We build hands-on exhibits for science museums, and several customers want a robot that plays rock-paper-scissors against a visitor.
The half-length figure sits on the table of a closed glass case; the case, console and game computer are already ours.

1. The figure has a head, chest and two arms, in glossy blue and white. It beats time with one arm, then throws. Each beat moves the fingertips at least 200 mm and takes 1.2 s at most, down and up.
2. The throwing hand is bare and visibly jointed, at least 150 mm long. It shows all three signs clearly and changes sign within 0.5 s.
3. With the arm stretched out, everything stays within 650 mm wide, 800 mm deep and 650 mm high, mains and signal plugs excepted.
4. The set weighs 12 kg at most, so that one person can lift it into the case.
5. Staff will lean on the throwing hand while cleaning. A push of 50 N on its palm, downward or sideways, must do no damage.
6. If the power fails, the arm must stay where it is.
7. The supply is 220 V, 50 Hz, by a standard detachable lead. The console's stop button and the case's door switch must each cut all drive power.
8. The head hides a USB camera that watches the visitor's hand. A loudspeaker calls the throw. The game computer sends commands by a serial line; all leads leave at the back.
9. The figure is fixed from under the table, which we drill to your template by hand.
10. Expect 200 games a day, 300 days a year. Routine service comes once a year, with hand tools, and the figure stays on its table.
11. We need 12 a year at a works cost of 4,500 euros each. The maker is a small exhibit workshop: it can't pay for moulds, and one fitter does all the assembly.

The designer's answer:

**What the game asks of the arm**

1. *Load cases.* The palm reaches 312 mm from the elbow, so the 50 N push gives 50 × 0.312 = 15.6 N m there, in the swing or across it. This governs the arm's structure. The moving forearm and hand weigh an estimated 0.9 kg, centred about 0.14 m out, or 1.2 N m at the lowest position.

2. *Only the elbow swings.* A shoulder drive would look livelier, but the push would act up to 0.48 m from its axis and need 24 N m. The elbow swings 35°, from 49° to 14° above the table. With the hand open and its fingertip at 403 mm, that is 2 × 403 × sin 17.5° = 242 mm. Head, left arm and right upper arm are fixed covers, which also saves drives and cost.

3. *The elbow stands on the table.* Carried by the upper arm, it would send every push through the shoulder. Instead, a pedestal bolted to the table holds the drive. The upper arm only dips into it, with 3 mm of room all round, which takes up errors in hand-drilled tables.

**Beating time with one small servo**

4. *A link instead of direct drive.* The servo gives 5.7 N m. Directly on the axis, it would be driven back by 5.7 / 0.312 = 18 N at the palm, and sideways pushes would load its own output. A 12 mm horn, a link and a 26 mm lever multiply its torque by 2.2 to 2.7, to 12.3–15.6 N m. The horn turns 81° for the swing: 0.23 s at 350°/s. At 0.5 s each way, acceleration takes about 0.35 N m if all 0.9 kg lay 0.2 m out.

5. *Shaft and bearings.* The link pulls with up to 640 N, outside the bearings. At the drive lever's pin hole, bending of 145 MPa and shear of 120 MPa combine to √(145² + 3 × 120²) = 253 MPa. Mild steel would have no reserve, so the 10 mm shaft is 42CrMo4, which yields at about 900 MPa when hardened and tempered. The bearing beside the link carries 640 × 45 / 28 = 1.03 kN, fairly near the static rating of a 10 × 22 × 6 bearing, about 1.3 kN. A larger one would cut into the 5.5 mm bridge above the servo's window.

6. *Stops.* A rubber buffer meets the forearm 2° below its range. A steel plate stops the horn itself 3° outside both ends, so a stalled servo doesn't press on the stop through the link's leverage.

7. *Balance.* An extension spring pulls 28 to 52 N on a second lever and cancels the forearm's weight to within an estimated 0.12 N m. The servo's gear friction must hold the rest, 0.12 / 2.2 = 0.055 N m at the horn, without a brake.

**Fourteen joints, five servos**

8. *Coupled joints.* Four three-joint fingers and a two-joint thumb have 14 joints. A servo at each would cost more, and its 12.2 mm case won't go into a 12 mm phalanx. So each digit has one 13 g servo in the forearm, and printed links bend the outer joints with the knuckle.

9. *Strips instead of cords.* Cords only pull and need return springs. A 6 × 3 mm aluminium strip pushes and pulls. The phalanges are folded from 1 mm aluminium, reamed through both cheeks and joined by stainless pins.

10. *Thumb first.* The thumb's path crosses the fingers'. The controller moves it while they are bent 40° or less, then waits 0.1 s. Closing takes 78/430 + 0.1 + 40/430 = 0.37 s at the slowest crank ratio.

11. *Forearm frame.* Two 2 mm plates, 40 mm apart, carry the finger servos. They narrow to 9 mm at the wrist. A sideways push stresses them there to 50 × 104 / (2 × 27 mm³) = 96 MPa, about half the yield of 5052-H32.

**A figure without moulds**

12. *Printed shells.* The painted covers have 29 shapes. At 12 figures a year, 29 moulds can't be paid back, so the shells are PA12, printed in powder. Most walls are 3 mm, which keeps the mass down. Screw posts, cuff seats and cable ducts are printed in.

13. *Steel inside.* Apart from the printed shoulders, which hold the arm tubes, steel carries the figure. A 30 mm square spine on a 6 mm base holds a shoulder tube, a tray for the electrics and a head plate. Spring pins place these parts, so welding needs only a flat surface plate and a square.

14. *Camera.* It sits behind a tinted acrylic visor, with 4 mm between lens and sheet.

**Power, leads and stopping**

15. All six servos stalled draw 3.5 + 5 × 0.8 = 7.5 A; the 6 V supply gives 12 A. Stop button, door switch and a service button lie in series and open both a relay and a transistor in the servo supply.

16. Harness and servo lead lie still inside the shoulder tube and right upper arm. Only a nine-core ribbon crosses the elbow, in a free arch. Mains, control and camera connectors sit on a rear panel.

**Making**

- Shells, finger links, cable guides and thumb base: PA12, powder printed; shells sanded and painted, link eyes cut to size in a jig.
- Visor: acrylic, cut flat and bent hot.
- Body frame: S235 plate and tube, laser-cut or sawn, welded and painted.
- Arm tubes: S235, zinc plated; the left one is bent.
- Elbow foot, levers, link and horn stop: S235; rear panel and supply carrier: galvanised sheet; all laser-cut.
- Forearm plates, palm, phalanges and drive strips: 5052 sheet, laser-cut and, apart from three strips, folded; holes that must align are drilled or reamed after bending.
- Elbow cheeks, tongue and forearm disc: 6061-T6 plate, laser-cut, then bored, drilled and tapped.
- Shaft, pins, posts, bushes and spacers: turned; balance spring: coiled from spring steel.
- Controller and hub: FR4 boards.
- Bought: servos, bearings, plastic bushes, supply, camera, loudspeaker, connectors and fasteners.

**Assembly and service**

1. Pin, weld and paint the body frame; fit the rear panel.
2. Add the torso front, then supply and controller from behind.
3. Build the face with camera and visor; screw on face and helmet.
4. Fit the right upper arm and draw its cables through.
5. Build the elbow fork and hook in the spring before the foot closes the way to its lower post.
6. Add forearm frame, servos and palm, then index, thumb, little, middle and ring finger.
7. Fit hub and ribbon, and close forearm and pedestal.
8. Add the left arm, close the torso's back, stand the loudspeaker behind, bolt down from below and set the servos' end points.

For service, six M3 screws open the forearm. The pedestal's halves come off sideways; with the link off and the spring's posts unscrewed, the elbow servo passes through a window in the fork. Digit pins and spring eyes get PTFE grease once a year.

**Check against the brief**

1. Beat: met by calculation, 242 mm in 1.0 s, down and up. A fist's fingertips lie 290 mm out and would move only about 175 mm, so the figure beats with the hand open and forms the sign only at the throw. Paper then brings no change of hand, and the loudspeaker's call has to mark it. The paint's gloss is still to be specified.
2. Hand: length met, 175 mm beyond the cuff. The model poses all three signs; how clearly visitors read them is to be tested. Change of sign to be tested; 0.37 s leaves out starting and stopping. The model's sequence takes 0.7 s from the open hand to scissors, 0.6 s on to rock and 0.8 s to paper, which misses the 0.5 s; before release it must be quickened.
3. Size: met, about 556 wide, 715 deep with the arm lowest, and 572 high.
4. Mass: met by estimate, 10 kg; weigh the first one.
5. Push: to be tested. Shaft and bearing hold by calculation, and so do the wrist plates sideways; their bending under a downward push has yet to be worked out. In mid-swing the servo gives way from 12.3 / 0.312 = 39 N, and sooner with the door open and its power cut. Its gears are then driven back, so the drive lever needs a slipping hub before release.
6. Power failure: to be tested, since it relies on gear friction; if the arm creeps, the drive needs a brake.
7. Supply and stopping: met; either switch opens the supply twice.
8. Camera, loudspeaker and leads: provided. The picture through the tint is to be tested in the case's light.
9. Fixing: met, four M8 bolts on 124 × 64 mm and four M6 on 72 × 62 mm, but the drilling template isn't drawn yet; the loudspeaker only stands on the table.
10. Duty: to be tested. Three beats a game make 180,000 a year, and brushes and potentiometers wear; servos that don't last from one service to the next must give way to brushless ones with magnetic sensors. Access is met.
11. Cost: not costed; parts and the fitter's hours must be summed against the 4,500 euros before release. Printed shells, coupled fingers and a single swinging joint serve it.

Weak spots still open: the servos' potentiometers are the only position sensors, and thumb and fingers are kept apart by software alone. The digits need servos that report their position, so that thumb and fingers can wait for each other.

design.py (build123d, millimetres) builds the pieces and their assembly, and ends with product, the parts list, where each made piece names the folder of its shop programs. Its other words: bodies: what moves as one, the first standing still; joins: how the copies of a body hold; joints: a tree, each at 0 in the pose drawn; loops: pins that close a linkage; springs: their two ends; cables: drawn only; order: each copy with the way it comes from, and how far; show: about six seconds of the product at work; stands: false if it is held, hung or bolted down; mounted: what a wall, door or bench holds; yearly: how many are made in a year; spec: the ratings, loads, sizes and flows of such a product; drives: what moves each axis; tools: tool points with their payload. Part 1 of 4:

FILE: design.py
"""Rock-paper-scissors exhibit robot: a half-body figure whose right forearm and five digits move."""

import math
from collections import defaultdict, namedtuple
from functools import cache
from itertools import accumulate

from build123d import *


WALL = 3
GLUE = 0.1  # bond line
SEAM = 0.2  # gap where covers meet
FIT = 0.25  # a side, where a printed spigot is bonded into a printed seat
PLAY = 0.4  # on the diameter, where a printed bore slides over steel
SPIGOT = 8  # how far a cuff reaches into its sleeve
LEAD_IN = 0.6
FAR = 400  # reach of a cutting body

# Torso: (height, half width, front, back)
TORSO = ((0, 93, -70, 78), (45, 95, -73, 79), (85, 103, -79, 81), (110, 112, -83, 83), (135, 123, -86, 85), (160, 129, -88, 87), (200, 131, -90, 88), (246, 130, -88, 86))
TORSO_TOP, TORSO_TAPER, TORSO_FULL = 317, 13, 3.2
YOKE = ((0, 118, -72, 80), (85, 124, -81, 83), (160, 134, -90, 89), (200, 136, -92, 90), (250, 135, -90, 88))  # the raised panel inside the outer rib
YOKE_TOP, YOKE_TAPER = 333, 52
OUTER_RIB = ((93, 345), (93, 290), (90, 215), (84, 160), (77, 104), (70, 65), (59, 41), (42, 31), (0, 28))  # centre line: (x, z)
INNER_RIB = ((54, 345), (53, 300), (50, 272), (44, 235), (36, 207), (23, 185), (0, 178))
RIB_W, RIB_H = 10, 5
NECK_D, NECK_Z, NECK_Y = 93, (292, 366), 2
NECKLINE_Z, NECKLINE_R, NECKLINE_SLOPE = 311, 78, 20
TORSO_SEAM = 16
TORSO_POSTS = tuple((side * x, z) for x, z in ((80, 100), (88, 215)) for side in (-1, 1))
POST_D, POST_BORE, POST_FLOOR = 13, 8.5, 4
VENT, VENT_PITCH, VENT_ROWS, VENT_Z = (64, 4), 10, 4, (125, 235)  # in the back
HATCH, HATCH_Z = (118, 62), 43  # window for the rear panel
LEAD_NOTCH = (-66, 6, 12)  # x, width and height, for the loudspeaker's lead

# Head: the helmet as (height, radius), the mask as the torso
HELMET = ((378, 96), (406, 106), (441, 109), (470, 108), (497, 103), (523, 92), (546, 76), (560, 57), (569, 30), (572, 0))
HELMET_SEAM = 46
BROW_Z, BROW_RISE, BROW_CORNER = 465, 5, 8
CHEEK = ((84, 425), (80, 398), (73, 376))  # edge of the face opening: (x, z)
CHEEK_RIB, CHEEK_RIB_Z, CHEEK_RIB_PITCH, CHEEK_RIBS = (3, 1.5, 7), 386, 8, 3  # high, proud and wide, along the edge of each cheek guard
MASK = ((342, 36, -60, 24), (349, 49, -73, 39), (361, 60, -85, 52), (376, 70, -93, 61), (393, 79, -100, 69), (415, 87, -103, 75), (436, 89, -103, 77), (480, 89, -103, 77))
MASK_WALL = 4.5
MASK_NAPE = (20, 418)  # the mask is open behind this y and above this z
VISOR_Y, VISOR_R, VISOR_T = -13, 88, 2  # axis, inner radius, sheet
VISOR_TOP, VISOR_LOW, VISOR_SLOPE, VISOR_WRAP = 476, 411, 17, 80
NOSE_W, NOSE_Z = 16, 425
EAR_AT, EAR_TILT = (112, -6, 444), 7
EAR_POD_D, EAR_POD_DEEP, EAR_SEAT = 102, 26, 1
EAR_RING_D, EAR_RING_H, EAR_CAP_D, EAR_CAP_H = 96, 9, 78, 17
MASK_POSTS, HELMET_POSTS = ((-30, 460), (30, 460)), ((-30, 500), (30, 500))
CAMERA_AT, CAMERA_BOARD, CAMERA_PITCH, CAMERA_LENS = (0, -78, 448), 38, 34, (14, 19)  # behind the visor

# Shoulders; side 1 is the robot's left
SHOULDER_Z, SHOULDER_X, ARM_X = 254, 146, 198
CONNECTOR_D, CONNECTOR_L = 44, 24
CAP_AT, CAP_R, CAP_DEEP, CAP_FULL = (8, -38), 100, 52, 2.5
CAP_RIM = ((0, 80), (0, -28), (28, -54), (125, -37), (125, 80))  # front outline of the white rim
CAP_DOME = ((17, 90), (18, -16), (32, -35), (135, -21), (135, 90))  # and of the blue dome in it
CAP_SWING = {1: 10, -1: 24}
RIM_PROUD, RIM_WALL, LEDGE = 1.5, 5.5, 5
HUB_D, HUB_L = 33, 33  # grips the shoulder tube
ARM_SCREW_X, ARM_SCREW_ANGLES, ARM_SCREW_SEAT = 139, (-35, 35), 19.5  # two screws in the back of each connector hold its arm
SOCKET_D, SOCKET, KNEE_D, KNEE_R = 24, (20, 41), 38, 18  # holds the arm tube; the knee and the radius of the cables' duct in it

# Upper arms: (distance from the shoulder, radius)
UPPER_ARM = ((45, 39), (75, 42), (110, 43), (150, 42), (190, 38))
UPPER_CUTS = ((70, 18), (164, -22))  # where the sleeve ends, and how those ends slant
UPPER_SEATS = (36, 35)
UPPER_TOP = ((0, 42), (-6, 41), (-14, 35), (-22, 26))  # rings of the cuffs: (step from the cut, radius)
UPPER_LOW = ((0, 41.5), (9, 40), (17, 31), (21, 21))
UPPER_ROLL = {1: 25, -1: 0}
ELBOW_NECK_D, ELBOW_NECK_END = 36, 194
BALL_AT, BALL_D, BALL_NECK = (258, -100, 48), 76, 42
TUBE_HUB = (23, 14)  # diameter and length of the boss on an arm tube

# Forearms: (distance from the elbow, radius)
FOREARM = ((65, 43), (95, 47), (135, 51), (185, 54), (225, 54), (260, 51))
LEFT_YAW, LEFT_RISE = 21.5, 2
LEFT_START, WRIST_CUT, WRIST_SLANT = 81, 235, 16
FOREARM_SEATS = (41, 47.5)
LEFT_ELBOW_CUFF = ((0, 46), (-24, 43.5), (-33, 37), (-39, 27))
LEFT_WRIST = ((0, 54.5, 0), (20, 52.5, 0), (23, 49, 0), (26, 38, 6), (45, 33, 9))  # (step, radius, drop)
WRIST_HOOD, HOOD_LOW = ((28, 40, 6), (53, 35, 9)), 8  # the hood over that wrist, and the height of its lower edges
OVAL_AT, OVAL_ROLL, OVAL, OVAL_W, OVAL_H = 156, 14, (39, 28), 12, 2
RIGHT_FOREARM = ((64, 48.5), (104, 50.5), (154, 51), (194, 51), (229, 50))
RIGHT_START, RIGHT_CUT, RIGHT_SEATS = 97, 204, (46, 45.5)
RIGHT_ELBOW_CUFF = ((0, 51), (-28, 49), (-53, 45), (-60, 42.5))
RIGHT_WRIST = ((0, 51.5, 0), (8, 51, 0), (11, 49, 0), (13, 43, 0), (24, 35, -4))  # a band, a shoulder and a collar, for the thumb's strip
SEAM_SCREWS = tuple((x, side * 39) for x in (114, 176) for side in (-1, 1))  # join the right forearm's halves
SHELL_SCREWS = ((122, 6.5), (172, 6.5))  # hold the upper half to the frame
PILLAR_D, PILLAR_BORE, PILLAR_FLOOR = 9.5, 6.5, 3
SERVO_RELIEF_R, SERVO_ROOM = 49, 1.5  # the wall is thinned round the two servos that stand out furthest

# Left hand, a dummy
DUMMY_AT, DUMMY_DROP, DUMMY_PITCH, DUMMY_YAW = 286, 18, 5, 3
DUMMY_PALM = ((0, 46, 26), (14, 62, 33), (48, 74, 33), (78, 78, 30))  # (x, width, thickness)
DUMMY_BEVEL, DUMMY_PEG = 8, (26, 24)  # the peg's diameter and length
DUMMY_FINGERS = ((-28, 0.95), (-9.5, 1), (9.5, 0.95), (28, 0.85))  # (y, share of the length)
DUMMY_BONES, DUMMY_CURL, DUMMY_FINGER = (22, 16, 13), (2, 14, 30), (14, 11)
DUMMY_THUMB_AT, DUMMY_THUMB_SPLAY = (30, -32, -4), 32

# Right elbow and its pedestal
ELBOW_AT, ELBOW_Z, ELBOW_YAW = (-196, -160), 62, 4.5
ELBOW_POSE, ELBOW_RANGE = 49, 35  # above the table, and forward from there
PEDESTAL_W, PEDESTAL_R, PEDESTAL_BACK, PEDESTAL_CORNER, PEDESTAL_WALL = 88, 34, 48, 17, 2.5
SLOT_W, SLOT_BACK = 29, 26
AXLE_CAP, AXLE_CAP_R = (30, 12), 5  # on the outer side
ARM_ROOM = 3  # all round the upper arm, which only dips into the pedestal: it takes up how the table is drilled
FLANGE, FLANGE_H, FLANGE_R, FLANGE_SKIRT = (120, 122), 7, 36, 2.5
FLANGE_SCREWS = ((52, 8), (52, 42))

# Loudspeaker box
BOX_AT, BOX, BOX_RIM = (-122, 122), (84, 76, 110), 4

# Body frame
BASE, BASE_T, BASE_Y, BASE_R = (160, 120), 6, 4, 20
BASE_BOLTS, BASE_CABLE_HOLE = tuple((x, y) for x in (-62, 62) for y in (-36, 28)), (0, -36, 30)  # tapped M8, bolted from under the table
SPINE, SPINE_WALL, SPINE_TOP, SPINE_HOLE = 30, 2, 440, 25.25
TRAY_PINS, HEAD_PINS = (110, SHOULDER_Z), (402, 430)  # spring pins through the spine place both plates and clock the shoulder tube for welding
SHOULDER_TUBE = (25, 3)
SHOULDER_TUBE_END = SHOULDER_X + HUB_L
HARNESS_HOLE = (-88, 18)  # in the top of the shoulder tube: x and diameter
TUBE_GUIDE, END_GUIDE = (14.5, 22, 8.5, 14.5), (20, 2)  # bore, flange, bottom, top; flange, its thickness
ARM_TUBE, ARM_BEND_R, LEFT_TUBE_END, RIGHT_TUBE_END = (16, 1.5), 32, 247, 193
ARM_BORE = ARM_TUBE[0] - 2 * ARM_TUBE[1]
PLATE_T = 2  # tray, head plate, rear panel and forearm plates
TRAY = ((62, 76, 8), (80, 96, 9), (90, 215, 10), (52, 274, 8))  # corners: (x, z, radius)
HEAD_PLATE = ((14, 394, 8), (30, 460, 9), (30, 500, 9))
SPINE_BACK, PLATE_BACK, FRAME_PIN_L = SPINE / 2, SPINE / 2 + PLATE_T, SPINE + PLATE_T

# Electrics
SUPPLY_AT, SUPPLY, SUPPLY_HOLES, SUPPLY_STEP, SUPPLY_PITCH, SUPPLY_THREAD = (-4, 140), (129, 97, 30), (105, 77), 17, 9.5, 2
CARRIER_SCREWS, CARRIER_EAR = ((-76, 160), (68, 114)), 5.5  # the supply comes out on its carrier, from behind
BOARD_T, BOARD_STANDOFF, BOARD_CORNER, BOARD_HOLE = 1.6, 8, 3, 3.2
CONTROLLER_Z, CONTROLLER, CONTROLLER_HOLES = 236, (110, 80), (100, 70)
CONTROLLER_PLUGS = {"supply": (-47, -19), "stop": (-12, -33), "control": (12, -33), "hand": (3.5, 12.5), "elbow": (25, 12.5), "fingers": (39, 12.5)}  # on the board
PANEL_Y, PANEL_W, PANEL_TOP, PANEL_FOOT = 66, 124, 78, 20
PANEL_SCREWS = ((-30, 53), (30, 53))
INLET_AT, INLET_CUT, INLET_FLANGE, INLET_SCREWS, INLET_DEEP = (-30, 44), (47.5, 27.5), (51.5, 31, 3), 40, 24  # IEC 60320 C14
STOP_AT, STOP_THREAD, STOP_COLLAR, STOP_HEAD, STOP_RISE, STOP_DEEP, STOP_TRAVEL = (15, 46), 16, (20, 5), (30, 14), 27, 28, 4
Socket = namedtuple("Socket", "at thread front flange back bore pins circle nut")
CONTROL_SOCKET = Socket((45, 58), 16, 11.5, (19, 2.5), 7.5, 13.2, 8, 7.6, 18)  # GX16
CAMERA_SOCKET = Socket((45, 28), 12, 9.5, (15, 2), 6.5, 9.6, 4, 5.4, 14)  # GX12
LOCK_WASHER = (4.3, 8, 0.5)  # bore, outside, thickness
EARTH_AT, FRAME_EARTH, LUG = (8, 21), (2, 29), (8, 0.75, 17, 3.3)  # on the panel, on the base; ring terminal: ring, thickness, reach, barrel
HARNESS_D, SPEAKER_LEAD_D = 5, 3
P_CLIP, HARNESS_CLIP, SPEAKER_CLIP = (10, 1.2, 4.4, 8), (-72, 228), (-36, 38)  # width, band, hole, the screw's reach less half the cable; where each cable lies
MAINS_CLIPS, MAINS_Z = (-21, 44), 75  # two more of the harness's clips hold the sheathed mains lead on the tray
GUARD_T, BOOT_T, BOOT_DEEP, BOOT_MOUTH, BOOT_WAY = 1, 1.6, 43, 6, (-14, -36)  # the covers over the live ends; where the wires leave the inlet's boot
BOOT_LIP = (0.7, 3)  # how much the boot's lip is stretched on each side, and its width
TIE, TIE_SQUEEZE = (2.5, 1, (5, 4.7, 3.6)), 0.3  # strap, its thickness, head
SERVO_PLUG, HAND_PLUG = (9, 7, 20), (16, 9, 25)  # plug and socket together
SERVO_PLUG_AT, HAND_PLUG_AT = (-16, 73.5, 37), (0, 73.5, 34)  # in the pedestal
RIBBON_CORES, RIBBON_T = 9, 1.3  # the hand's lead across the elbow
SLEEVE_X, SLEEVE_WALL, TIE_X = (32, 48), 1, 38.5  # a sleeve and a tie hold it on the tongue
ROLLERS_AT, ROLLERS_SLOPE, ROLLERS_GAP = (50, 54), 20, 1  # and two rubber rollers pinch it between the cheeks

# Elbow drive, in the pedestal's (y, z)
FOOT_T, FOOT_BOLTS = 4, tuple((x, y) for x in (-36, 36) for y in (-14, 48))  # tapped M6, bolted from under the table
CHEEK_X, CHEEK_T, CHEEK_Y, CHEEK_BOSS, CHEEK_SCREWS = 11, 8, (-28, 68), 16, (-4, 34)
BEARING, BEARING_SEAT = (10, 22, 6), 21.98  # 6900, in an N7 seat
BEARING_LIP, INNER_RING, SEAT_CHAMFER, SHAFT_CHAMFER = 19, 13, 0.3, 0.4
SHAFT_D, SHAFT_END, CROSS_PIN, CROSS_PIN_BORE = 9.99, 28, 4, 2.6  # coiled spring pins, ISO 8750
TONGUE_T, TONGUE_R, TONGUE_END, TONGUE_SCREWS, TONGUE_TAP = 12, 12, 41, (-7, 7), 12
RING_D, RING_L = 12, 4.95  # faced to suit the tongue's plate, for 0.1 of float
FRONT_BUFFER, BUFFER, SPACER_D = (-25, 48.9), (7.8, 12, 12), 8
LEVER_T, LEVER_R, LEVER_HUB, LEVER_EYE, LEVER_ANGLE, SPRING_ANGLE = 8, 26, 10, 4.5, 10, 22
LEVER_HOLLOW, LEVER_HOLLOW_R = (20, -6), 3.5  # under the eye, where the spring's first coils swing
ELBOW_SERVO_AT, ELBOW_HORN_R, ELBOW_HORN_ANGLE = (36.5, 30), 12, -12
ELBOW_LINK_T, ELBOW_LINK_R, ELBOW_LINK_GAP = 4, 8, 0.15
STOP_PLATE_T, STOP_SPACER_L, STOP_PAST = 4, 4.5, 3  # the horn meets its stop this far outside the elbow's range, well short of the dead centres
STOP_SCREWS, STOP_JAWS, STOP_R = ((24, 51), (24, 10.5)), ((46, 18), (33, 47)), 6
SPRING_ANCHOR, SPRING_X, SPRING_PIN = (62, 9.5), -33.5, (4.2, 2.5, 8, 6, 2)  # post: bore, length past the groove, body, groove, its width
SPRING_D, SPRING_WIRE, SPRING_COILS, SPRING_FREE = 12, 1.5, 28, 63  # no initial tension; its eyes pass the posts' heads; it balances the forearm
Bush = namedtuple("Bush", "bore d length flange rim")
ELBOW_BUSH, LINK_BUSH, CRANK_BUSH = Bush(4.2, 7.96, 8, 12, 2.2), Bush(8, 10, 5.5, 15, 1), Bush(2.1, 3.95, 3.8, 5.5, 0.5)
Servo = namedtuple("Servo", "length width ears ear_t pitch rows hole up down axis collar collar_h spline horn_top horn_t horn_r pin")
ELBOW_SERVO = Servo(65, 30, 83, 4, 75, (-8.9, 8.9), 4.5, 16, 32, 16.5, 18, 0.6, 8, 21, 4, ELBOW_HORN_R, 4)
FINGER_SERVO = Servo(22.8, 12.2, 32.3, 2.5, 27.8, (0,), 2.2, 6.8, 15.9, 6.1, 11.6, 4, 4.8, 15, 2, 8, 2)

# Right forearm frame and hand: x from the elbow, y toward the palm's side, z toward the thumb
HAND_ROLL = 8
DISC_D, DISC_T, DISC_WINDOW, CUFF_MOUTH = 78, 4, (26, 8), 52  # the window passes the ribbon's plug
FRAME_START, FRAME_HALF, FRAME_END = TONGUE_END + DISC_T, 20, 246
FRAME_FOOT, FOOT_SCREWS = (-25, 15, 9), ((-19, 28.5), (9, 28.5))
FRAME_EDGE = {1: ((70, -32), (180, -32), (212, -10), (212, -1), (196, 8), (180, 12), (70, 15)), -1: ((70, -32), (180, -32), (208, -10), (208, -1), (194, 9), (184, 32), (114, 32), (86, 15))}
STANDOFFS, WRIST_STANDOFFS, STANDOFF_AF = ((57, -21), (57, 9), (109.5, 7), (187, 4.5)), ((220, -5.5), (239, -5.5)), 5.5
STANDOFF_D = 5  # the frame's standoffs are round: the outer fingers' strips run close past those at the wrist
SERVO_SPACER, ACCESS_D, CRANK_OPEN = (4, 6), 7, -136
HUB_AT, HUB_BOARD, HUB_HOLES, HUB_PITCH = (148, 17), (66, 28), ((-28, 8), (28, 8)), 12
PALM_Y, PALM_T, BACK_T = -6, 2.5, 1.5  # the plane of the knuckles; the sheets of palm and back
PALM_WRIST, PALM_HEEL, PALM_HALF, PALM_SIDE = (212, 251), (263, 298), 35.5, 18
PALM_SCREWS = ((272, -13), (291, -13))
BACK_Y, BACK_MIDDLE, BACK_TAB = -26, (264, 299), 15
BACK_FRONT, BACK_REAR = (14, 16, 32), (26, 5, 20)  # (length, slope, half width at its end)

# Digits: x along a phalanx, y toward the palm. A crank is (radius, angle) with the digit open
Finger = namedtuple("Finger", "z knuckle servo spacer flex")
FINGERS = {  # so far apart that the pins of neighbours pass each other with 3 to spare
    "index": Finger(30, 314, (186, -6), SERVO_SPACER[1], 2),
    "middle": Finger(10, 322, (144, -16), 0, 0),
    "ring": Finger(-10, 320, (123, -16), 0, 8),
    "little": Finger(-30, 310, (165, -6), SERVO_SPACER[1], 0),
}
FINGER_RANGE, THUMB_RANGE = 80, 78
PROXIMAL_L, MIDDLE_L, DISTAL_L, THUMB_TIP_L = 36, 25, 20, 27
CHANNEL_T, NARROW, WIDE, CHEEK_R, TIP_R, LUG_R = 1, 12, 14.5, 5, 3, 2.8
WEB_Y = CHEEK_R + 2 * CHANNEL_T
WEBS = {"bracket": (-41, -9.5), "proximal": (11, 30.5), "middle": (8.5, 21), "distal": (7.5, 16.5), "thumb root": (11, 35.5), "thumb tip": (8.5, 23)}  # as near to the pins as the swing allows
BRACKET_SCREWS, BRACKET_R = (-36.5, -14.5), 2  # countersunk, so that they line the finger up
DRIVE, THUMB_DRIVE = (9, -130), (9, -105)  # the strip's pin on the proximal phalanx
FIRST_FROM, FIRST_TO = (7.5, 110), (7, -155)  # the link from the bracket to the middle phalanx
SECOND_FROM, SECOND_TO = (5, 106), (7, -148)  # the link from the proximal to the distal phalanx
DOWEL_COVER = (6, -100)  # with this lug the middle phalanx covers both ends of that link's dowels all through the swing
PIN_HOLE, DOWEL_SEAT, SWEEP_W, SWEEP_PAST = 2.5, 1.97, 3.6, 2
EYE_STOCK = 0.02  # what the reamer or drill takes out of a sintered eye
DOWEL_HOLE = 2.1 - EYE_STOCK
PIN_D, PIN_HEAD, PIN_END, PIN_PLAY = 2.45, (4.5, 0.8), 0.8, 0.3
LAP_GAP = 0.1  # a side, where a flange is screwed over another piece
CLIP, GROOVE_W = (1.9, 4.5, 0.5), 0.6  # DIN 6799 1.9
LINK_HUB, LINK_BAR, LINK_EYE = 9.6, (3.5, 4), (5.6, 4.8)
STRIP, STRIP_EYE, STRIP_GAP, STRIP_JOG = (6, 3), 7.5, 0.15, (33, 25)  # the jog: how far before the knuckle it ends, its angle
STRIP_OFFSET, KNUCKLE_SHOULDER = 2.15, 5.5  # of a strip from its digit's middle; the diameter of the shoulder that it is bonded against
THUMB_TILT, THUMB_AT, THUMB_SPLAY, THUMB_FLEX = 12, (255, -23.7, 20.5), 28, 3
THUMB_SERVO_X, THUMB_STRIP = 88, ((-23.5, 10.5), (-11, -8.5))
CLEVIS_T, CLEVIS_BLOCK, CLEVIS_SCREWS = 2.5, ((-13, -3.5), (14, 34)), (19, 29)
SHELF, SHELF_FLANGE, SHELF_SCREWS = ((63, 102), 10), 14, ((73, -13), (92, -13))  # carries the thumb's servo

# Standard parts, by thread: (head or flats, height, key)
CAP_HEAD = {2: (3.8, 2, 1.5), 3: (5.5, 3, 2.5), 4: (7, 4, 3)}  # ISO 4762
BUTTON_HEAD = {3: (5.7, 1.65, 2), 4: (7.6, 2.2, 2.5)}  # ISO 7380
SUNK_HEAD = {3: (6.72, 1.86, 2), 4: (8.96, 2.48, 2.5)}  # ISO 10642
NUT = {3: (5.5, 2.4), 4: (7, 3.2)}  # ISO 4032
CLEARANCE = {2: 2.4, 3: 3.4, 4: 4.5}
INSERT_L = {3: 5, 4: 6}
CLINCH_HOLE, CLINCH_NUT = 4.2, (6.3, 1.5, 0.9)
TAPPING, TAPPING_PILOT = (2.2, 6.5, 4.2, 1.8), 1.7


# Helpers
UPRIGHT, HANGING = (Align.CENTER, Align.CENTER, Align.MIN), (Align.CENTER, Align.CENTER, Align.MAX)


def polar(radius, degrees):
    return Vector(radius * math.cos(math.radians(degrees)), radius * math.sin(math.radians(degrees)))


def rod(start, end, diameter):
    start, end = Vector(start), Vector(end)
    return Solid.make_cylinder(diameter / 2, (end - start).length, Plane(start, z_dir=end - start))


def block(xs, ys, zs):
    return Solid.make_box(abs(xs[1] - xs[0]), abs(ys[1] - ys[0]), abs(zs[1] - zs[0]), Plane((min(xs), min(ys), min(zs))))


def polygon(points):
    return Face(Wire.make_polygon([Vector(*p) for p in points]))


def through_y(face, ys=(-FAR, FAR)):
    """The prism along Y of an outline drawn in (x, z)."""
    return Solid.extrude(Plane.XZ.offset(-ys[0]) * face, (0, ys[1] - ys[0], 0))


def belt(circles):
    """The outline of a band laid anticlockwise round circles (x, y, r); r = 0 is a corner, r < 0 a hollow."""
    runs = []
    for (x1, y1, r1), (x2, y2, r2) in zip(circles, [*circles[1:], circles[0]]):
        way = Vector(x2 - x1, y2 - y1)
        lean, way = (r1 - r2) / way.length, way.normalized()
        out = way * lean + Vector(way.Y, -way.X) * math.sqrt(1 - lean * lean)
        runs.append((Vector(x1, y1) + out * r1, Vector(x2, y2) + out * r2))
    edges = []
    for (a, b), (c, _) in zip(runs, [*runs[1:], runs[0]]):
        edges.append(Edge.make_line(a, b))
        if (c - b).length > 1e-6:
            edges.append(Edge.make_tangent_arc(b, b - a, c))
    return Face(Wire(edges))


def girth(z, half, front, back, full):
    """A level outline, half wide to each side; full = 2 is an ellipse, more is squarer."""
    middle, edges = (front + back) / 2, []
    for way, deep in ((1, back - middle), (-1, front - middle)):
        turns = [math.pi * k / 400 for k in range(401)]
        fine = [Vector(half * math.copysign(abs(math.cos(t)) ** (2 / full), math.cos(t)), middle + deep * round(math.sin(t), 12) ** (2 / full), z) for t in turns]
        run = [0, *accumulate((b - a).length for a, b in zip(fine, fine[1:]))]
        points = [fine[0]]
        for k in range(1, 14):
            i = next(i for i, s in enumerate(run) if s > run[-1] * k / 14) - 1
            points.append(fine[i] + (fine[i + 1] - fine[i]) * ((run[-1] * k / 14 - run[i]) / (run[i + 1] - run[i])))
        ways = [Vector(0, way * end * run[-1] / 14, 0) for end in (1, -1)]
        edges.append(Edge.make_spline([*points, fine[-1]], ways, parameters=list(range(15)), scale=False))
    return Wire(edges)


def evenly(rows, count):
    """Rows at even steps, on curves that pass through the given ones without overshoot."""
    steps = [math.hypot(b[0] - a[0], max(abs(v - u) for u, v in zip(a[1:], b[1:]))) for a, b in zip(rows, rows[1:])]
    rates = [[(v - u) / h for u, v in zip(a, b)] for a, b, h in zip(rows, rows[1:], steps)]
    slopes = [rates[0], *([2 * p * q / (p + q) if p * q > 0 else 0 for p, q in zip(a, b)] for a, b in zip(rates, rates[1:])), rates[-1]]
    out = []
    for i in range(count):
        s, k = i * sum(steps) / (count - 1), 0
        while k < len(steps) - 1 and s > steps[k]:
            s, k = s - steps[k], k + 1
        t, h = s / steps[k], steps[k]
        out.append([(1 + 2 * t) * (1 - t) ** 2 * a + t * (1 - t) ** 2 * h * p + t * t * (3 - 2 * t) * b + t * t * (t - 1) * h * q for a, b, p, q in zip(rows[k], rows[k + 1], slopes[k], slopes[k + 1])])
    return out


@cache
def trunk(rows, top, taper, grow=0):
    """A chest that closes as a barrel about X at the top, grown outward by grow."""
    rows = [(z - (z == 0) * (grow != 0), half + grow, front - grow, back + grow) for z, half, front, back in rows]
    z, half, front, back = rows[-1]
    middle, deep = (front + back) / 2, (back - front) / 2
    for angle in (15, 30, 45, 60, 72, 82):
        c, s = polar(1, angle).X, polar(1, angle).Y
        rows.append((z + (top + grow - z) * s, half - taper * (1 - c), middle - deep * c, middle + deep * c))
    return Solid.make_loft([girth(*row, TORSO_FULL) for row in evenly(rows, 22)])


def turned(rows, grow=0, axis=Axis.X):
    """A smooth body of revolution through (place on the axis, radius), grown outward by grow."""
    tip = rows[-1][1] == 0
    ends = [(Vector(*rows[1]) - Vector(*rows[0])).normalized(), Vector(0, -1)] if tip else None
    curve = Edge.make_spline([Vector(*row) for row in rows], ends, scale=False)
    if grow:
        spots = [k / 16 for k in range(17)]
        curve = Edge.make_spline([curve @ k + Vector(-(curve % k).Y, (curve % k).X) * grow for k in spots], ends, scale=False)
    first, last = curve @ 0, curve @ 1
    corners = [last, *([] if tip else [Vector(last.X, 0)]), Vector(first.X, 0), first]
    body = Solid.revolve(Face(Wire([curve, *(Edge.make_line(a, b) for a, b in zip(corners, corners[1:]))])), 360, Axis.X)
    return body.rotate(Axis.X, -90) if axis == Axis.X else body.rotate(Axis.X, 90).rotate(Axis.Y, -90).rotate(Axis.Z, 180)


def slanted(place, slant):
    """The plane that crosses a limb at place, leaning toward the limb's end on top."""
    return Plane((place, 0, 0), x_dir=(0, 1, 0), z_dir=(polar(1, slant).X, 0, -polar(1, slant).Y))


def beyond(place, slant, way):
    """All that lies past (1) or before (-1) a slanted cut."""
    return Solid.extrude(Face.make_rect(FAR, FAR, slanted(place, slant)), (way * FAR, 0, 0))


def cuff(place, slant, rings, less=0, smooth=False):
    """A body through slanted rings (step from place, radius[, drop]), slimmer by less."""
    wires = []
    for step, radius, *drop in evenly(rings, 12) if smooth else rings:
        plane = slanted(place + step, slant)
        plane = Plane(plane.origin - plane.y_dir * sum(drop), x_dir=plane.y_dir * -1, z_dir=plane.z_dir)
        wires.append(Wire([Edge.make_ellipse((radius - less) / polar(1, slant).X, radius - less, plane)]))
    return Solid.make_loft(wires, ruled=not smooth)


def aimed(origin, along, up):
    """A place whose X runs along, with Z as near to up as it can be."""
    along, up = Vector(along).normalized(), Vector(up)
    return Plane(origin, x_dir=along, z_dir=up - along * up.dot(along)).location


def point(place, *at):
    return (place * Location(Vector(*at))).position


def way(place, *toward):
    return point(place, *toward) - place.position


def facing(at, toward):
    """A place whose Z points toward."""
    return Plane(Vector(at), z_dir=Vector(toward)).location


def bearing_of(vector):
    return math.degrees(math.atan2(vector.Y, vector.X))


def meet(centre, radius, other, reach, near):
    """The point at radius from centre and at reach from other that lies closest to near."""
    gap = other - centre
    spread = math.degrees(math.acos((radius**2 + gap.length**2 - reach**2) / (2 * radius * gap.length)))
    return min((centre + polar(radius, bearing_of(gap) + s * spread) for s in (1, -1)), key=lambda p: (p - near).length)


def toward(start, end):
    """A place in the XY plane at start whose X points at end."""
    return Pos(start) * Rot(0, 0, bearing_of(end - start))


Sheet = namedtuple("Sheet", "plane thickness base flanges")  # a flange: (start, end, angle, outline); it lies right of start to end


def folded(sheet):
    """The bends and flanges of a sheet piece; the inner radius is one thickness."""
    solids, up = [], Vector(0, 0, sheet.thickness)
    for start, end, angle, outline in sheet.flanges:
        start, end = Vector(start), Vector(end)
        axis = Axis(start + up * (2 if angle > 0 else -1), (start - end) * angle)
        solids.append(Solid.revolve(polygon([start, end, end + up, start + up]), abs(angle), axis))
        solids.append(Solid.extrude(outline.face(), up).rotate(axis, abs(angle)))
    return [sheet.plane * solid for solid in solids]


def blank(sheet):
    """The part of a sheet piece that stays flat."""
    return sheet.plane * Solid.extrude(sheet.base.face(), (0, 0, sheet.thickness))


def revolved(profile):
    """A turned piece from its (radius, z) outline."""
    with BuildPart() as part:
        with BuildSketch(Plane.XZ):
            Polygon(*profile, align=None)
        revolve()
    return part.part


def mouth(at, toward, diameter):
    """The lead-in at the mouth of a bore that opens toward that side."""
    return facing(at, toward) * Solid.make_cone(diameter / 2 - LEAD_IN, diameter / 2 + LEAD_IN, 2 * LEAD_IN, Plane((0, 0, -2 * LEAD_IN)))


def insert_hole(at, toward, thread):
    """The seat of a heat-set insert, with room for the screw's tip under it."""
    place = facing(at, toward)
    return [place * rod((0, 0, 0), (0, 0, -INSERT_L[thread]), thread + 1), place * rod((0, 0, 0), (0, 0, -INSERT_L[thread] - 3), CLEARANCE[thread])]


# Where the limbs lie
PEDESTAL = Pos(*ELBOW_AT) * Rot(0, 0, ELBOW_YAW)
SIDE_VIEW = PEDESTAL * Plane.YZ.location  # the elbow drive's plane: X back, Y up, Z along the shaft
FORE_RIGHT = PEDESTAL * aimed((0, 0, ELBOW_Z), (0, -polar(1, ELBOW_POSE).X, polar(1, ELBOW_POSE).Y), (0, 0, 1))
UNROLL = Rot(HAND_ROLL, 0, 0)
HAND = FORE_RIGHT * UNROLL.inverse()
THUMB_PLANE = Rot(THUMB_TILT - 90, 0, 0)
FORE_LEFT = aimed(BALL_AT, (-polar(1, LEFT_YAW).X, -polar(1, LEFT_YAW).Y, polar(1, LEFT_RISE).Y), (0, 0, 1))
ELBOWS = {1: Vector(BALL_AT), -1: point(PEDESTAL, 0, PEDESTAL_BACK, ELBOW_Z)}
ARM_TOPS = {side: Vector(side * ARM_X, 0, SHOULDER_Z) for side in (1, -1)}
UPPER = {side: aimed(ARM_TOPS[side], ELBOWS[side] - ARM_TOPS[side], (0, -1, 0)) * Rot(-UPPER_ROLL[side], 0, 0) for side in (1, -1)}
SHOULDER = {side: Pos(side * SHOULDER_X, 0, SHOULDER_Z) for side in (1, -1)}
CAP = {side: Rot(-CAP_SWING[side], 0, 0) * Rot(0, 0, 90 - 90 * side) for side in (1, -1)}
EAR = {side: Rot(0, 0, 90 - 90 * side) * Pos(EAR_AT[0], side * EAR_AT[1], EAR_AT[2]) * Rot(0, 90 + EAR_TILT, 0) for side in (1, -1)}
UP_ARM, DOWN_ARM = way(UPPER[1], -1, 0, 0), way(FORE_LEFT, 1, 0, 0)
BALL = aimed(BALL_AT, UP_ARM + DOWN_ARM, UP_ARM.cross(DOWN_ARM))
BALL_HALF_ANGLE = UP_ARM.get_angle(DOWN_ARM) / 2
LEFT_UPPER_L = (ELBOWS[1] - ARM_TOPS[1]).length
DUMMY = Pos(DUMMY_AT, 0, -DUMMY_DROP) * Rot(0, 0, -DUMMY_YAW) * Rot(0, DUMMY_PITCH, 0)
REARWARD = Rot(-90, 0, 0)  # Z to the back, Y down


def rear(x, y, z):
    return Pos(x, y, z) * REARWARD


def arm_screws(side):
    """Places on the shoulders' axis whose Z points out along an arm's screws."""
    return [Pos(side * ARM_SCREW_X, 0, 0) * Rot(angle - 90, 0, 0) for angle in ARM_SCREW_ANGLES]


# Torso
def rib_area(line, grow):
    """All that lies inside a rib's centre line, grown outward by grow."""
    curve = Edge.make_spline([Vector(-x, z) for x, z in line[:-1]] + [Vector(x, z) for x, z in line[::-1]])
    spans = [[(5 * span + k) / 35 for k in range(6)] for span in range(7)]
    edges = [Edge.make_spline([curve @ k + Vector((curve % k).Y, -(curve % k).X) * grow for k in spots], [curve % spots[0], curve % spots[-1]]) for spots in spans]
    return Face(Wire([*edges, Edge.make_line(edges[-1] @ 1, edges[0] @ 0)]))


def chest(grow=0):
    return trunk(TORSO, TORSO_TOP, TORSO_TAPER, grow)


def yoke(grow=0):
    return trunk(YOKE, YOKE_TOP, YOKE_TAPER, grow)


@cache
def torso_shell():
    half = NECK_D / 2 + 2 * LEAD_IN
    with BuildPart() as room:
        add(chest(-WALL))
        add(block((-half - WALL, half + WALL), (-FAR, 0), (NECK_Z[0] + 1, FAR)), mode=Mode.SUBTRACT)  # solid under the neckline
    with BuildPart() as neckline:
        add(Pos(0, NECK_Y - NECK_D / 2, NECKLINE_Z) * Rot(NECKLINE_SLOPE, 0, 0) * rod((0, -NECK_D, NECKLINE_R), (0, NECK_D / 2, NECKLINE_R), 2 * NECKLINE_R))
        add(block((-half, half), (-FAR, NECK_Y - 2 * WALL), (0, FAR)), mode=Mode.INTERSECT)
    with BuildPart() as shell:
        add(yoke())
        add(through_y(rib_area(OUTER_RIB, -RIB_W / 2 - LEAD_IN)), mode=Mode.INTERSECT)
        add(chest())
        add(room.part, mode=Mode.SUBTRACT)
        add(rod((0, NECK_Y, NECK_Z[0] - WALL), (0, NECK_Y, FAR), NECK_D + 2 * LEAD_IN), mode=Mode.SUBTRACT)
        add(neckline.part, mode=Mode.SUBTRACT)
        add(rod((-FAR, 0, SHOULDER_Z), (FAR, 0, SHOULDER_Z), CONNECTOR_D + 2 * LEAD_IN), mode=Mode.SUBTRACT)
    return shell.part


def front_posts(spots, inside):
    """Posts from a front shell to the plate on the spine, each with an insert."""
    with BuildPart() as posts:
        add([rod((x, -FAR, z), (x, SPINE_BACK, z), POST_D) for x, z in spots])
        add(inside, mode=Mode.INTERSECT)
        add([hole for x, z in spots for hole in insert_hole((x, SPINE_BACK, z), (0, 1, 0), 4)], mode=Mode.SUBTRACT)
    return posts.part


def back_posts(spots, inside):
    with BuildPart() as posts:
        add([rod((x, PLATE_BACK, z), (x, FAR, z), POST_D) for x, z in spots])
        add(inside, mode=Mode.INTERSECT)
    return posts.part


def back_bores(spots):
    return [rod((x, y, z), (x, FAR, z), d) for x, z in spots for y, d in ((PLATE_BACK, CLEARANCE[4]), (PLATE_BACK + POST_FLOOR, POST_BORE))]


def make_torso_front():
    with BuildPart() as front:
        add(torso_shell())
        split(bisect_by=Plane.XZ.offset(SEAM - TORSO_SEAM))
        add(front_posts(TORSO_POSTS, chest(-WALL / 2)))
    return front.part


def make_torso_back():
    with BuildPart() as lip:
        with BuildSketch(Plane.XZ.offset(-PANEL_Y - PLAY)):
            with Locations((0, HATCH_Z)):
                RectangleRounded(HATCH[0] + 2 * WALL, HATCH[1] + 2 * WALL, 2 * WALL)
        extrude(amount=-FAR)
        add(chest(-WALL / 2), mode=Mode.INTERSECT)
    with BuildPart() as back:
        add(torso_shell())
        split(bisect_by=Plane.XZ.offset(-TORSO_SEAM), keep=Keep.BOTTOM)
        add([back_posts(TORSO_POSTS, chest(-WALL / 2)), lip.part])
        add(back_bores(TORSO_POSTS), mode=Mode.SUBTRACT)
        with BuildSketch(Plane.XZ.offset(-PANEL_Y / 2)):
            with Locations((0, HATCH_Z)):
                RectangleRounded(*HATCH, WALL)
            with Locations([(0, z) for z in VENT_Z]), GridLocations(0, VENT_PITCH, 1, VENT_ROWS):
                SlotOverall(*VENT)
            with Locations((LEAD_NOTCH[0], 0)):
                SlotOverall(2 * LEAD_NOTCH[2], LEAD_NOTCH[1], rotation=90)
        extrude(amount=-FAR, mode=Mode.SUBTRACT)
    return back.part


def chest_rib(line, body):
    with BuildPart() as rib:
        add(through_y(rib_area(line, RIB_W / 2), (-FAR, TORSO_SEAM - SEAM)))
        add(through_y(rib_area(line, -RIB_W / 2)), mode=Mode.SUBTRACT)
        add(body(RIB_H), mode=Mode.INTERSECT)
        add(body(GLUE), mode=Mode.SUBTRACT)
    return rib.part


def make_outer_rib():
    return chest_rib(OUTER_RIB, chest)


def make_inner_rib():
    return chest_rib(INNER_RIB, yoke)


# Head
def make_neck():
    with BuildPart() as neck:
        with BuildSketch(Plane.XY.offset(NECK_Z[0])):
            with Locations((0, NECK_Y)):
                Circle(NECK_D / 2)
                Circle(NECK_D / 2 - WALL, mode=Mode.SUBTRACT)
        extrude(amount=NECK_Z[1] - NECK_Z[0])
        chamfer(neck.edges().filter_by(GeomType.CIRCLE), LEAD_IN)
    return neck.part


def visor_area(grow):
    """All that the visor covers: above a slanted plane, less the notch for the nose."""
    front = VISOR_Y - VISOR_R - VISOR_T / 2
    low = Plane((0, front, VISOR_LOW - grow), x_dir=(1, 0, 0), z_dir=(0, -polar(1, VISOR_SLOPE).Y, polar(1, VISOR_SLOPE).X))
    notch = 2 * VISOR_LOW - NOSE_Z - grow
    with BuildPart() as area:
        add(block((-FAR, FAR), (-FAR, VISOR_Y - polar(VISOR_R, VISOR_WRAP).X + 2 * grow), (0, VISOR_TOP + 10 * grow)))
        split(bisect_by=low)
        add(through_y(polygon([(-NOSE_W, notch), (NOSE_W, notch), (0, NOSE_Z - 1.5 * grow)])), mode=Mode.SUBTRACT)
    return area.part


def visor_drum(radius):
    return rod((0, VISOR_Y, 0), (0, VISOR_Y, 2 * FAR), 2 * radius).rotate(Axis((0, VISOR_Y, 0), (0, 0, 1)), 90)


@cache
def visor_face():
    """The middle of the visor's sheet."""
    with BuildPart() as drum:
        add(visor_drum(VISOR_R + VISOR_T / 2))
        add(visor_area(0), mode=Mode.INTERSECT)
    return drum.faces().filter_by(GeomType.CYLINDER).sort_by(SortBy.AREA)[-1]


def make_visor():
    with BuildPart() as visor:
        thicken(visor_face(), amount=VISOR_T / 2, both=True)
    return visor.part


@cache
def mask_body(less=0):
    rows = [(z + less * (k == 0) + (k == len(MASK) - 1) * bool(less), half - less, front + less, back - less) for k, (z, half, front, back) in enumerate(MASK)]
    return Solid.make_loft([girth(*row, 2) for row in evenly(rows, 12)])


CAMERA_SCREWS = [(CAMERA_AT[0] + x * CAMERA_PITCH / 2, CAMERA_AT[2] + z * CAMERA_PITCH / 2) for x in (-1, 1) for z in (-1, 1)]


def make_mask():
    x, y, z = CAMERA_AT
    with BuildPart() as seat:
        add(visor_area(LEAD_IN))
        add(visor_drum(VISOR_R - GLUE), mode=Mode.SUBTRACT)
    with BuildPart() as room:
        add(mask_body(MASK_WALL))
        add(rod((0, NECK_Y, 0), (0, NECK_Y, NECK_Z[1] + WALL), NECK_D + 2 * WALL), mode=Mode.SUBTRACT)  # collar for the neck
        add([rod((sx, -FAR, sz), (sx, y, sz), 2.5 * TAPPING[0]) for sx, sz in CAMERA_SCREWS], mode=Mode.SUBTRACT)
    with BuildPart() as mask:
        add(mask_body())
        add(room.part, mode=Mode.SUBTRACT)
        add(front_posts(MASK_POSTS, visor_drum(VISOR_R - 1)))
        add(seat.part, mode=Mode.SUBTRACT)
        add(rod((0, NECK_Y, 0), (0, NECK_Y, NECK_Z[1]), NECK_D + 2 * FIT), mode=Mode.SUBTRACT)
        add(rod((0, NECK_Y, 0), (0, NECK_Y, NECK_Z[1] + 2 * WALL), NECK_D - 2 * WALL), mode=Mode.SUBTRACT)
        add(block((-FAR, FAR), (MASK_NAPE[0], FAR), (MASK_NAPE[1], 2 * FAR)), mode=Mode.SUBTRACT)
        add(rod((x, -FAR, z), (x, y, z), CAMERA_LENS[0] + 2 * WALL), mode=Mode.SUBTRACT)
        add([rod((sx, y - TAPPING[1], sz), (sx, y, sz), TAPPING_PILOT) for sx, sz in CAMERA_SCREWS], mode=Mode.SUBTRACT)
    return mask.part


def face_opening(grow):
    (top_x, top_z), (mid_x, mid_z), (low_x, low_z) = CHEEK
    half = [Vector(0, BROW_Z + grow), Vector(top_x + grow, BROW_Z + BROW_RISE + grow), Vector(top_x + grow, top_z), Vector(mid_x + grow, mid_z), Vector(low_x + grow, low_z), Vector(low_x + grow, 0)]
    other = [Vector(-p.X, p.Y) for p in half]
    edges = [Edge.make_three_point_arc(other[1], half[0], half[1]), Edge.make_line(half[5], other[5])]
    for p in (half, other):
        edges += [Edge.make_line(p[1], p[2]), Edge.make_three_point_arc(*p[2:5]), Edge.make_line(p[4], p[5])]
    opening = Face(Wire(edges))
    return opening.fillet_2d(BROW_CORNER + grow, opening.vertices().group_by(Axis.Y)[-1])


def cheek_ribs():
    high, proud, wide = CHEEK_RIB
    with BuildPart() as ribs:
        with Locations([(0, 0, CHEEK_RIB_Z + k * CHEEK_RIB_PITCH) for k in range(CHEEK_RIBS)]):
            Box(FAR, FAR, high)
        add(through_y(face_opening(wide), (-FAR, VISOR_Y)), mode=Mode.INTERSECT)
        add(turned(HELMET, proud, Axis.Z), mode=Mode.INTERSECT)
    return ribs.part


@cache
def helmet_shell():
    floor = HELMET[0][0] + WALL
    with BuildPart() as rim:
        add(through_y(face_opening(WALL), (-FAR, VISOR_Y)))
        add(visor_drum(VISOR_R + VISOR_T + LEAD_IN), mode=Mode.SUBTRACT)
    with BuildPart() as room:
        add(turned(HELMET, -WALL, Axis.Z))
        split(bisect_by=Plane.XY.offset(floor))
        add(rim.part, mode=Mode.SUBTRACT)
    with BuildPart() as shell:
        add([turned(HELMET, 0, Axis.Z), cheek_ribs()])
        add([place * rod((0, 0, -EAR_POD_DEEP), (0, 0, 0), EAR_POD_D) for place in EAR.values()])
        add(room.part, mode=Mode.SUBTRACT)
        add([place * rod((0, 0, -EAR_SEAT), (0, 0, 1), EAR_RING_D + 2 * FIT) for place in EAR.values()], mode=Mode.SUBTRACT)
        add(through_y(face_opening(0), (-FAR, VISOR_Y)), mode=Mode.SUBTRACT)
        with BuildSketch(Plane.XY.offset(HELMET[0][0] - 1)):  # the floor clears the mask
            SlotCenterToCenter(-VISOR_Y, 2 * (CHEEK[-1][0] + WALL), rotation=90)
            with Locations((0, (VISOR_Y + HELMET_SEAM) / 2)):
                Rectangle(2 * (CHEEK[-1][0] + WALL) - 2, HELMET_SEAM - VISOR_Y + 2)
        extrude(amount=WALL + 2, mode=Mode.SUBTRACT)
    return shell.part


def make_helmet():
    with BuildPart() as helmet:
        add(helmet_shell())
        split(bisect_by=Plane.XZ.offset(SEAM - HELMET_SEAM))
        add(front_posts(HELMET_POSTS, turned(HELMET, -WALL / 2, Axis.Z)))
    return helmet.part


def make_helmet_back():
    with BuildPart() as back:
        add(helmet_shell())
        split(bisect_by=Plane.XZ.offset(-HELMET_SEAM), keep=Keep.BOTTOM)
        add(back_posts(MASK_POSTS + HELMET_POSTS, turned(HELMET, -WALL / 2, Axis.Z)))
        add(back_bores(MASK_POSTS + HELMET_POSTS), mode=Mode.SUBTRACT)
    return back.part


def make_ear_ring():
    with BuildPart() as ring:
        with BuildSketch():
            Circle(EAR_RING_D / 2)
            Circle(EAR_CAP_D / 2 + FIT, mode=Mode.SUBTRACT)
        extrude(amount=EAR_RING_H)
        fillet(ring.edges().group_by(Axis.Z)[-1].sort_by(SortBy.RADIUS)[-1], EAR_RING_H / 3)
        chamfer(ring.edges().group_by(Axis.Z)[0], LEAD_IN / 2)
    return ring.part


def make_ear_cap():
    r = EAR_CAP_D / 2
    with BuildPart() as cap:
        with BuildSketch(Plane.XZ):
            with BuildLine():
                Polyline((0, EAR_CAP_H), (0, EAR_CAP_H - WALL), (r - WALL, EAR_RING_H), (r - WALL, 0), (r - LEAD_IN, 0), (r, LEAD_IN), (r, EAR_RING_H + WALL))
                TangentArc((0, EAR_CAP_H), (r, EAR_RING_H + WALL), tangent=(1, 0))
            make_face()
        revolve()
    return cap.part


# Shoulders
@cache
def cap_body(grow=0):
    """The lens that a shoulder is cut from."""
    turns = [polar(1, angle) for angle in range(-90, 91, 10)]
    points = [Vector((CAP_R + grow) * round(p.X, 9) ** (2 / CAP_FULL), math.copysign((CAP_DEEP + grow) * abs(p.Y) ** (2 / CAP_FULL), p.Y)) for p in turns]
    curve = Edge.make_spline(points, [Vector(1, 0), Vector(-1, 0)])
    lens = Solid.revolve(Face(Wire([curve, Edge.make_line(points[-1], points[0])])), 360, Axis.Y)
    return lens.rotate(Axis.Y, 135).translate((CAP_AT[0], 0, CAP_AT[1]))


def cap_area(outline, less=0):
    face = polygon(outline)
    return through_y(Face(face.outer_wire().offset_2d(-less, Kind.INTERSECTION)) if less else face)


def make_shoulder_cap():
    with BuildPart() as cap:
        add(cap_body())
        add(cap_area(CAP_DOME, GLUE), mode=Mode.INTERSECT)
        add(cap_body(-WALL), mode=Mode.SUBTRACT)
    return cap.part


@cache
def shoulder_rim():
    with BuildPart() as room:
        add(cap_body(-RIM_WALL))
        add(cap_area(CAP_RIM, WALL), mode=Mode.INTERSECT)
    with BuildPart() as rebate:
        add(cap_area(CAP_DOME))
        add(cap_body(-WALL - SEAM), mode=Mode.SUBTRACT)
    with BuildPart() as rim:
        add(cap_body(RIM_PROUD))
        add(cap_area(CAP_RIM), mode=Mode.INTERSECT)
        add([room.part, rebate.part, cap_area(CAP_DOME, LEDGE)], mode=Mode.SUBTRACT)
    return rim.part


def shoulder(side):
    """The white rim with its connector, the hub on the shoulder tube and the socket for the arm tube."""
    arm, knee = SHOULDER[side].inverse() * UPPER[side], Vector(side * (ARM_X - SHOULDER_X), 0, 0)
    with BuildLine() as duct:
        FilletPolyline((0, 0, 0), knee, point(arm, SOCKET[1], 0, 0), radius=KNEE_R)
    with BuildPart() as core:
        add(CAP[side] * shoulder_rim())
        add(arm * cuff(UPPER_CUTS[0][0] - 1, UPPER_CUTS[0][1], ((4 * SPIGOT, UPPER_TOP[0][1] + 1), *UPPER_TOP, (UPPER_TOP[-1][0] - 2 * SPIGOT, UPPER_TOP[-1][1])), -2 * LEAD_IN), mode=Mode.SUBTRACT)
        add(rod((-side * CONNECTOR_L, 0, 0), (side, 0, 0), CONNECTOR_D))
        add(rod((0, 0, 0), (side * (HUB_L + 2 * WALL), 0, 0), HUB_D))
        with Locations(knee):
            Sphere(KNEE_D / 2, rotation=(0, 90, 0))
        add(arm * rod((0, 0, 0), (SOCKET[1], 0, 0), SOCKET_D))
        add(rod((-side * FAR, 0, 0), (side * HUB_L, 0, 0), SHOULDER_TUBE[0] + PLAY), mode=Mode.SUBTRACT)
        add(Solid.sweep(Face(Wire.make_circle(ARM_BORE / 2, Plane.YZ)), duct.wire()), mode=Mode.SUBTRACT)
        add(Solid.make_cone(SHOULDER_TUBE[0] / 2 - SHOULDER_TUBE[1], ARM_BORE / 2 - 1, 2 * WALL, Plane((side * HUB_L, 0, 0), z_dir=knee)), mode=Mode.SUBTRACT)  # leads a plug in
        add(arm * rod((SOCKET[0], 0, 0), (FAR, 0, 0), ARM_TUBE[0] + PLAY), mode=Mode.SUBTRACT)
        add([mouth((-side * CONNECTOR_L, 0, 0), (-side, 0, 0), SHOULDER_TUBE[0] + PLAY), arm * tube_mouth(SOCKET[1], 1)], mode=Mode.SUBTRACT)
        for place in arm_screws(side):
            add([Pos(-side * SHOULDER_X, 0, 0) * place * rod((0, 0, z), (0, 0, CONNECTOR_D), d) for z, d in ((0, CLEARANCE[3]), (ARM_SCREW_SEAT, PILLAR_BORE))], mode=Mode.SUBTRACT)
    return core.part


def make_left_shoulder():
    return shoulder(1)


def make_right_shoulder():
    return shoulder(-1)


# Arms
def sleeve(rows, cuts, seats):
    """A limb's blue shell between two slanted cuts, with a round seat for the cuff at each end."""
    (start, start_slant), (end, end_slant) = cuts
    with BuildPart() as room:
        add(turned(rows, -WALL))
        add([beyond(start + SPIGOT, start_slant, -1), beyond(end - SPIGOT, end_slant, 1)], mode=Mode.SUBTRACT)
    with BuildPart() as shell:
        add(turned(rows))
        add([beyond(start, start_slant, -1), beyond(end, end_slant, 1)], mode=Mode.SUBTRACT)
        add(room.part, mode=Mode.SUBTRACT)
        add(rod((0, 0, 0), ((start + end) / 2, 0, 0), 2 * seats[0]), mode=Mode.SUBTRACT)
        add(rod(((start + end) / 2, 0, 0), (FAR, 0, 0), 2 * seats[1]), mode=Mode.SUBTRACT)
    return shell.part

def cuff_shell(cut, rings, seat, closed=True):
    """A hollow cuff with the spigot that goes into its sleeve's seat."""
    out, r = math.copysign(1, rings[-1][0]), seat - FIT
    last, radius, *drop = rings[-1]
    inner = [(-out * (SPIGOT + 1), r - WALL), (out * WALL, r - WALL), *((step - out * (WALL - 1), size - WALL, *low) for step, size, *low in rings[1:-1])]
    inner.append((last - out * WALL if closed else last + out, radius - WALL, *drop))
    with BuildPart() as shell:
        add(cuff(*cut, rings, smooth=not drop))  # a cuff that drops is stepped
        add(cuff(*cut, ((-out * SPIGOT, r - LEAD_IN), (-out * (SPIGOT - LEAD_IN), r), (out, r))))
        add(cuff(*cut, inner), mode=Mode.SUBTRACT)
    return shell.part


def tube_bore():
    return rod((0, 0, 0), (FAR, 0, 0), ARM_TUBE[0] + PLAY)


def tube_mouth(x, side):
    return mouth((x, 0, 0), (side, 0, 0), ARM_TUBE[0] + PLAY)


def make_upper_arm():
    return sleeve(UPPER_ARM, UPPER_CUTS, UPPER_SEATS)


def make_upper_cuff():
    end = UPPER_CUTS[0][0] + UPPER_TOP[-1][0]
    with BuildPart() as part:
        add(rod((0, 0, 0), (end + TUBE_HUB[1], 0, 0), TUBE_HUB[0]))
        add(beyond(end + 1, UPPER_CUTS[0][1], -1), mode=Mode.SUBTRACT)
        add(cuff_shell(UPPER_CUTS[0], UPPER_TOP, UPPER_SEATS[0]))
        add([tube_bore(), tube_mouth(end + TUBE_HUB[1], 1)], mode=Mode.SUBTRACT)
    return part.part


def make_lower_cuff():
    with BuildPart() as part:
        add(rod((0, 0, 0), (ELBOW_NECK_END, 0, 0), ELBOW_NECK_D))
        add(beyond(UPPER_CUTS[1][0] + UPPER_LOW[-1][0] - WALL - 1, UPPER_CUTS[1][1], -1), mode=Mode.SUBTRACT)
        add(cuff_shell(UPPER_CUTS[1], UPPER_LOW, UPPER_SEATS[1]))
        add([tube_bore(), tube_mouth(ELBOW_NECK_END, 1)], mode=Mode.SUBTRACT)
    return part.part


def make_elbow_ball():
    """One half; two of them close round the bend of the arm tube."""
    necks = [polar(1, s * BALL_HALF_ANGLE) for s in (1, -1)]
    with BuildPart() as half:
        Sphere(BALL_D / 2, rotation=(0, 0, 180))
        add([rod((0, 0), n * BALL_NECK, ELBOW_NECK_D) for n in necks])
        Sphere(BALL_D / 2 - WALL, rotation=(0, 0, 180), mode=Mode.SUBTRACT)
        add([rod((0, 0), n * FAR, ARM_TUBE[0] + PLAY) for n in necks], mode=Mode.SUBTRACT)
        split(bisect_by=Plane.XY.offset(GLUE / 2))
    return half.part


def make_left_forearm():
    return sleeve(FOREARM, ((LEFT_START, 0), (WRIST_CUT, WRIST_SLANT)), FOREARM_SEATS)


def make_left_elbow_cuff():
    end = LEFT_START + LEFT_ELBOW_CUFF[-1][0]
    with BuildPart() as part:
        add(cuff_shell((LEFT_START, 0), LEFT_ELBOW_CUFF, FOREARM_SEATS[0]))
        add(rod((end + 1, 0, 0), (end + TUBE_HUB[1], 0, 0), TUBE_HUB[0]))
        add([tube_bore(), tube_mouth(end, -1)], mode=Mode.SUBTRACT)
    return part.part


def dummy_peg(grow=0):
    return DUMMY * rod((-DUMMY_PEG[1], 0, 0), (WALL, 0, 0), DUMMY_PEG[0] + grow)


def make_left_wrist_cuff():
    end = WRIST_CUT + LEFT_WRIST[-1][0]
    with BuildPart() as hood:
        add(cuff(WRIST_CUT, WRIST_SLANT, WRIST_HOOD))
        add(cuff(WRIST_CUT, WRIST_SLANT, WRIST_HOOD, WALL + 1), mode=Mode.SUBTRACT)
        split(bisect_by=Plane.XY.offset(HOOD_LOW))
    with BuildPart() as part:
        add(rod((LEFT_TUBE_END - TUBE_HUB[1], 0, 0), (FAR, 0, 0), TUBE_HUB[0]))
        add(DUMMY * rod((-DUMMY_PEG[1] - WALL, 0, 0), (0, 0, 0), DUMMY_PEG[0] + 2 * WALL))
        add(beyond(end - 1, WRIST_SLANT, 1), mode=Mode.SUBTRACT)
        add([cuff_shell((WRIST_CUT, WRIST_SLANT), LEFT_WRIST, FOREARM_SEATS[1]), hood.part])
        add([rod((0, 0, 0), (LEFT_TUBE_END + 1, 0, 0), ARM_TUBE[0] + PLAY), tube_mouth(LEFT_TUBE_END - TUBE_HUB[1], -1), dummy_peg(2 * FIT)], mode=Mode.SUBTRACT)
    return part.part


def make_oval_trim():
    with BuildPart() as trim:
        with BuildSketch():
            with Locations((OVAL_AT, 0)):
                Ellipse(*OVAL)
                Ellipse(OVAL[0] - OVAL_W, OVAL[1] - OVAL_W, mode=Mode.SUBTRACT)
        extrude(amount=FAR)
        add(turned(FOREARM, OVAL_H), mode=Mode.INTERSECT)
        add(turned(FOREARM, GLUE), mode=Mode.SUBTRACT)
    return trim.part


def dummy_digit(share, bones):
    """A finger of the dummy hand, along X from its knuckle: bones with a barrel at each joint."""
    wide, thick = DUMMY_FINGER
    at = Vector()
    with BuildPart() as digit:
        for k, (length, curl) in enumerate(zip(bones, DUMMY_CURL)):
            place = Pos(at) * Rot(0, curl, 0)
            with BuildSketch(Plane(place * Rot(90, 0, 0))):
                with Locations((length * share / 2, 0)):
                    SlotCenterToCenter(length * share, thick - 1 - k / 2)
            extrude(amount=(wide - 1 - k / 2) / 2, both=True)
            add(place * rod((0, -wide / 2, 0), (0, wide / 2, 0), thick + 1 - k / 2))
            at = point(place, length * share, 0, 0)
    return digit.part


def dummy_palm(rows, less=0):
    wires = []
    for x, wide, thick in rows:
        y, z, cut = wide / 2 - less, thick / 2 - less, DUMMY_BEVEL - less / 2
        wires.append(Wire.make_polygon([(x, -y, -z), (x, y, -z), (x, y, z - cut), (x, y - cut, z), (x, cut - y, z), (x, -y, z - cut)]))
    return Solid.make_loft(wires, ruled=True)


def make_left_hand():
    knuckles, *last = DUMMY_PALM[-1]
    with BuildPart() as hand:
        add([DUMMY * dummy_palm(DUMMY_PALM), dummy_peg()])
        add([DUMMY * Pos(knuckles + WALL, y, 0) * dummy_digit(share, DUMMY_BONES) for y, share in DUMMY_FINGERS])
        add(DUMMY * Pos(DUMMY_THUMB_AT) * Rot(0, 0, -DUMMY_THUMB_SPLAY) * dummy_digit(1, DUMMY_BONES[:2]))
        add(DUMMY * dummy_palm([*DUMMY_PALM[1:-1], (knuckles - 2 * WALL, *last)], WALL), mode=Mode.SUBTRACT)
        add(DUMMY * rod((-FAR, 0, 0), (DUMMY_PALM[1][0] + 1, 0, 0), DUMMY_PEG[0] - 3 * WALL), mode=Mode.SUBTRACT)  # lets the powder out
    return hand.part


def half_of(shell, side):
    """The half of a right forearm shell on the thumb's side (1) or the little finger's (-1)."""
    with BuildPart() as half:
        add(UNROLL * shell)
        split(bisect_by=Plane.XY, keep=Keep.TOP if side > 0 else Keep.BOTTOM)
    return half.part


def right_sleeve():
    return sleeve(RIGHT_FOREARM, ((RIGHT_START, 0), (RIGHT_CUT, WRIST_SLANT)), RIGHT_SEATS)


def pillars(feet, side):
    with BuildPart() as posts:
        add([rod(foot, (*foot[:2], side * FAR), PILLAR_D) for foot in feet])
        add(UNROLL * turned(RIGHT_FOREARM, -WALL / 2), mode=Mode.INTERSECT)
    return posts.part


PILLAR_FEET = [(x, y, 0) for x, y in SEAM_SCREWS] + [(x, y, FRAME_HALF + PLATE_T) for x, y in SHELL_SCREWS]


def servo_relief(name):
    finger = FINGERS[name]
    (x, y), reach = finger.servo, FINGER_SERVO.width / 2 + SERVO_ROOM
    with BuildPart() as relief:
        add(rod((x + FINGER_SERVO.axis - FINGER_SERVO.length - SERVO_ROOM, 0, 0), (x + FINGER_SERVO.axis + SERVO_ROOM, 0, 0), 2 * SERVO_RELIEF_R))
        add(block((0, FAR), (y - reach, y + reach), (0, math.copysign(FAR, finger.z))), mode=Mode.INTERSECT)
    return relief.part
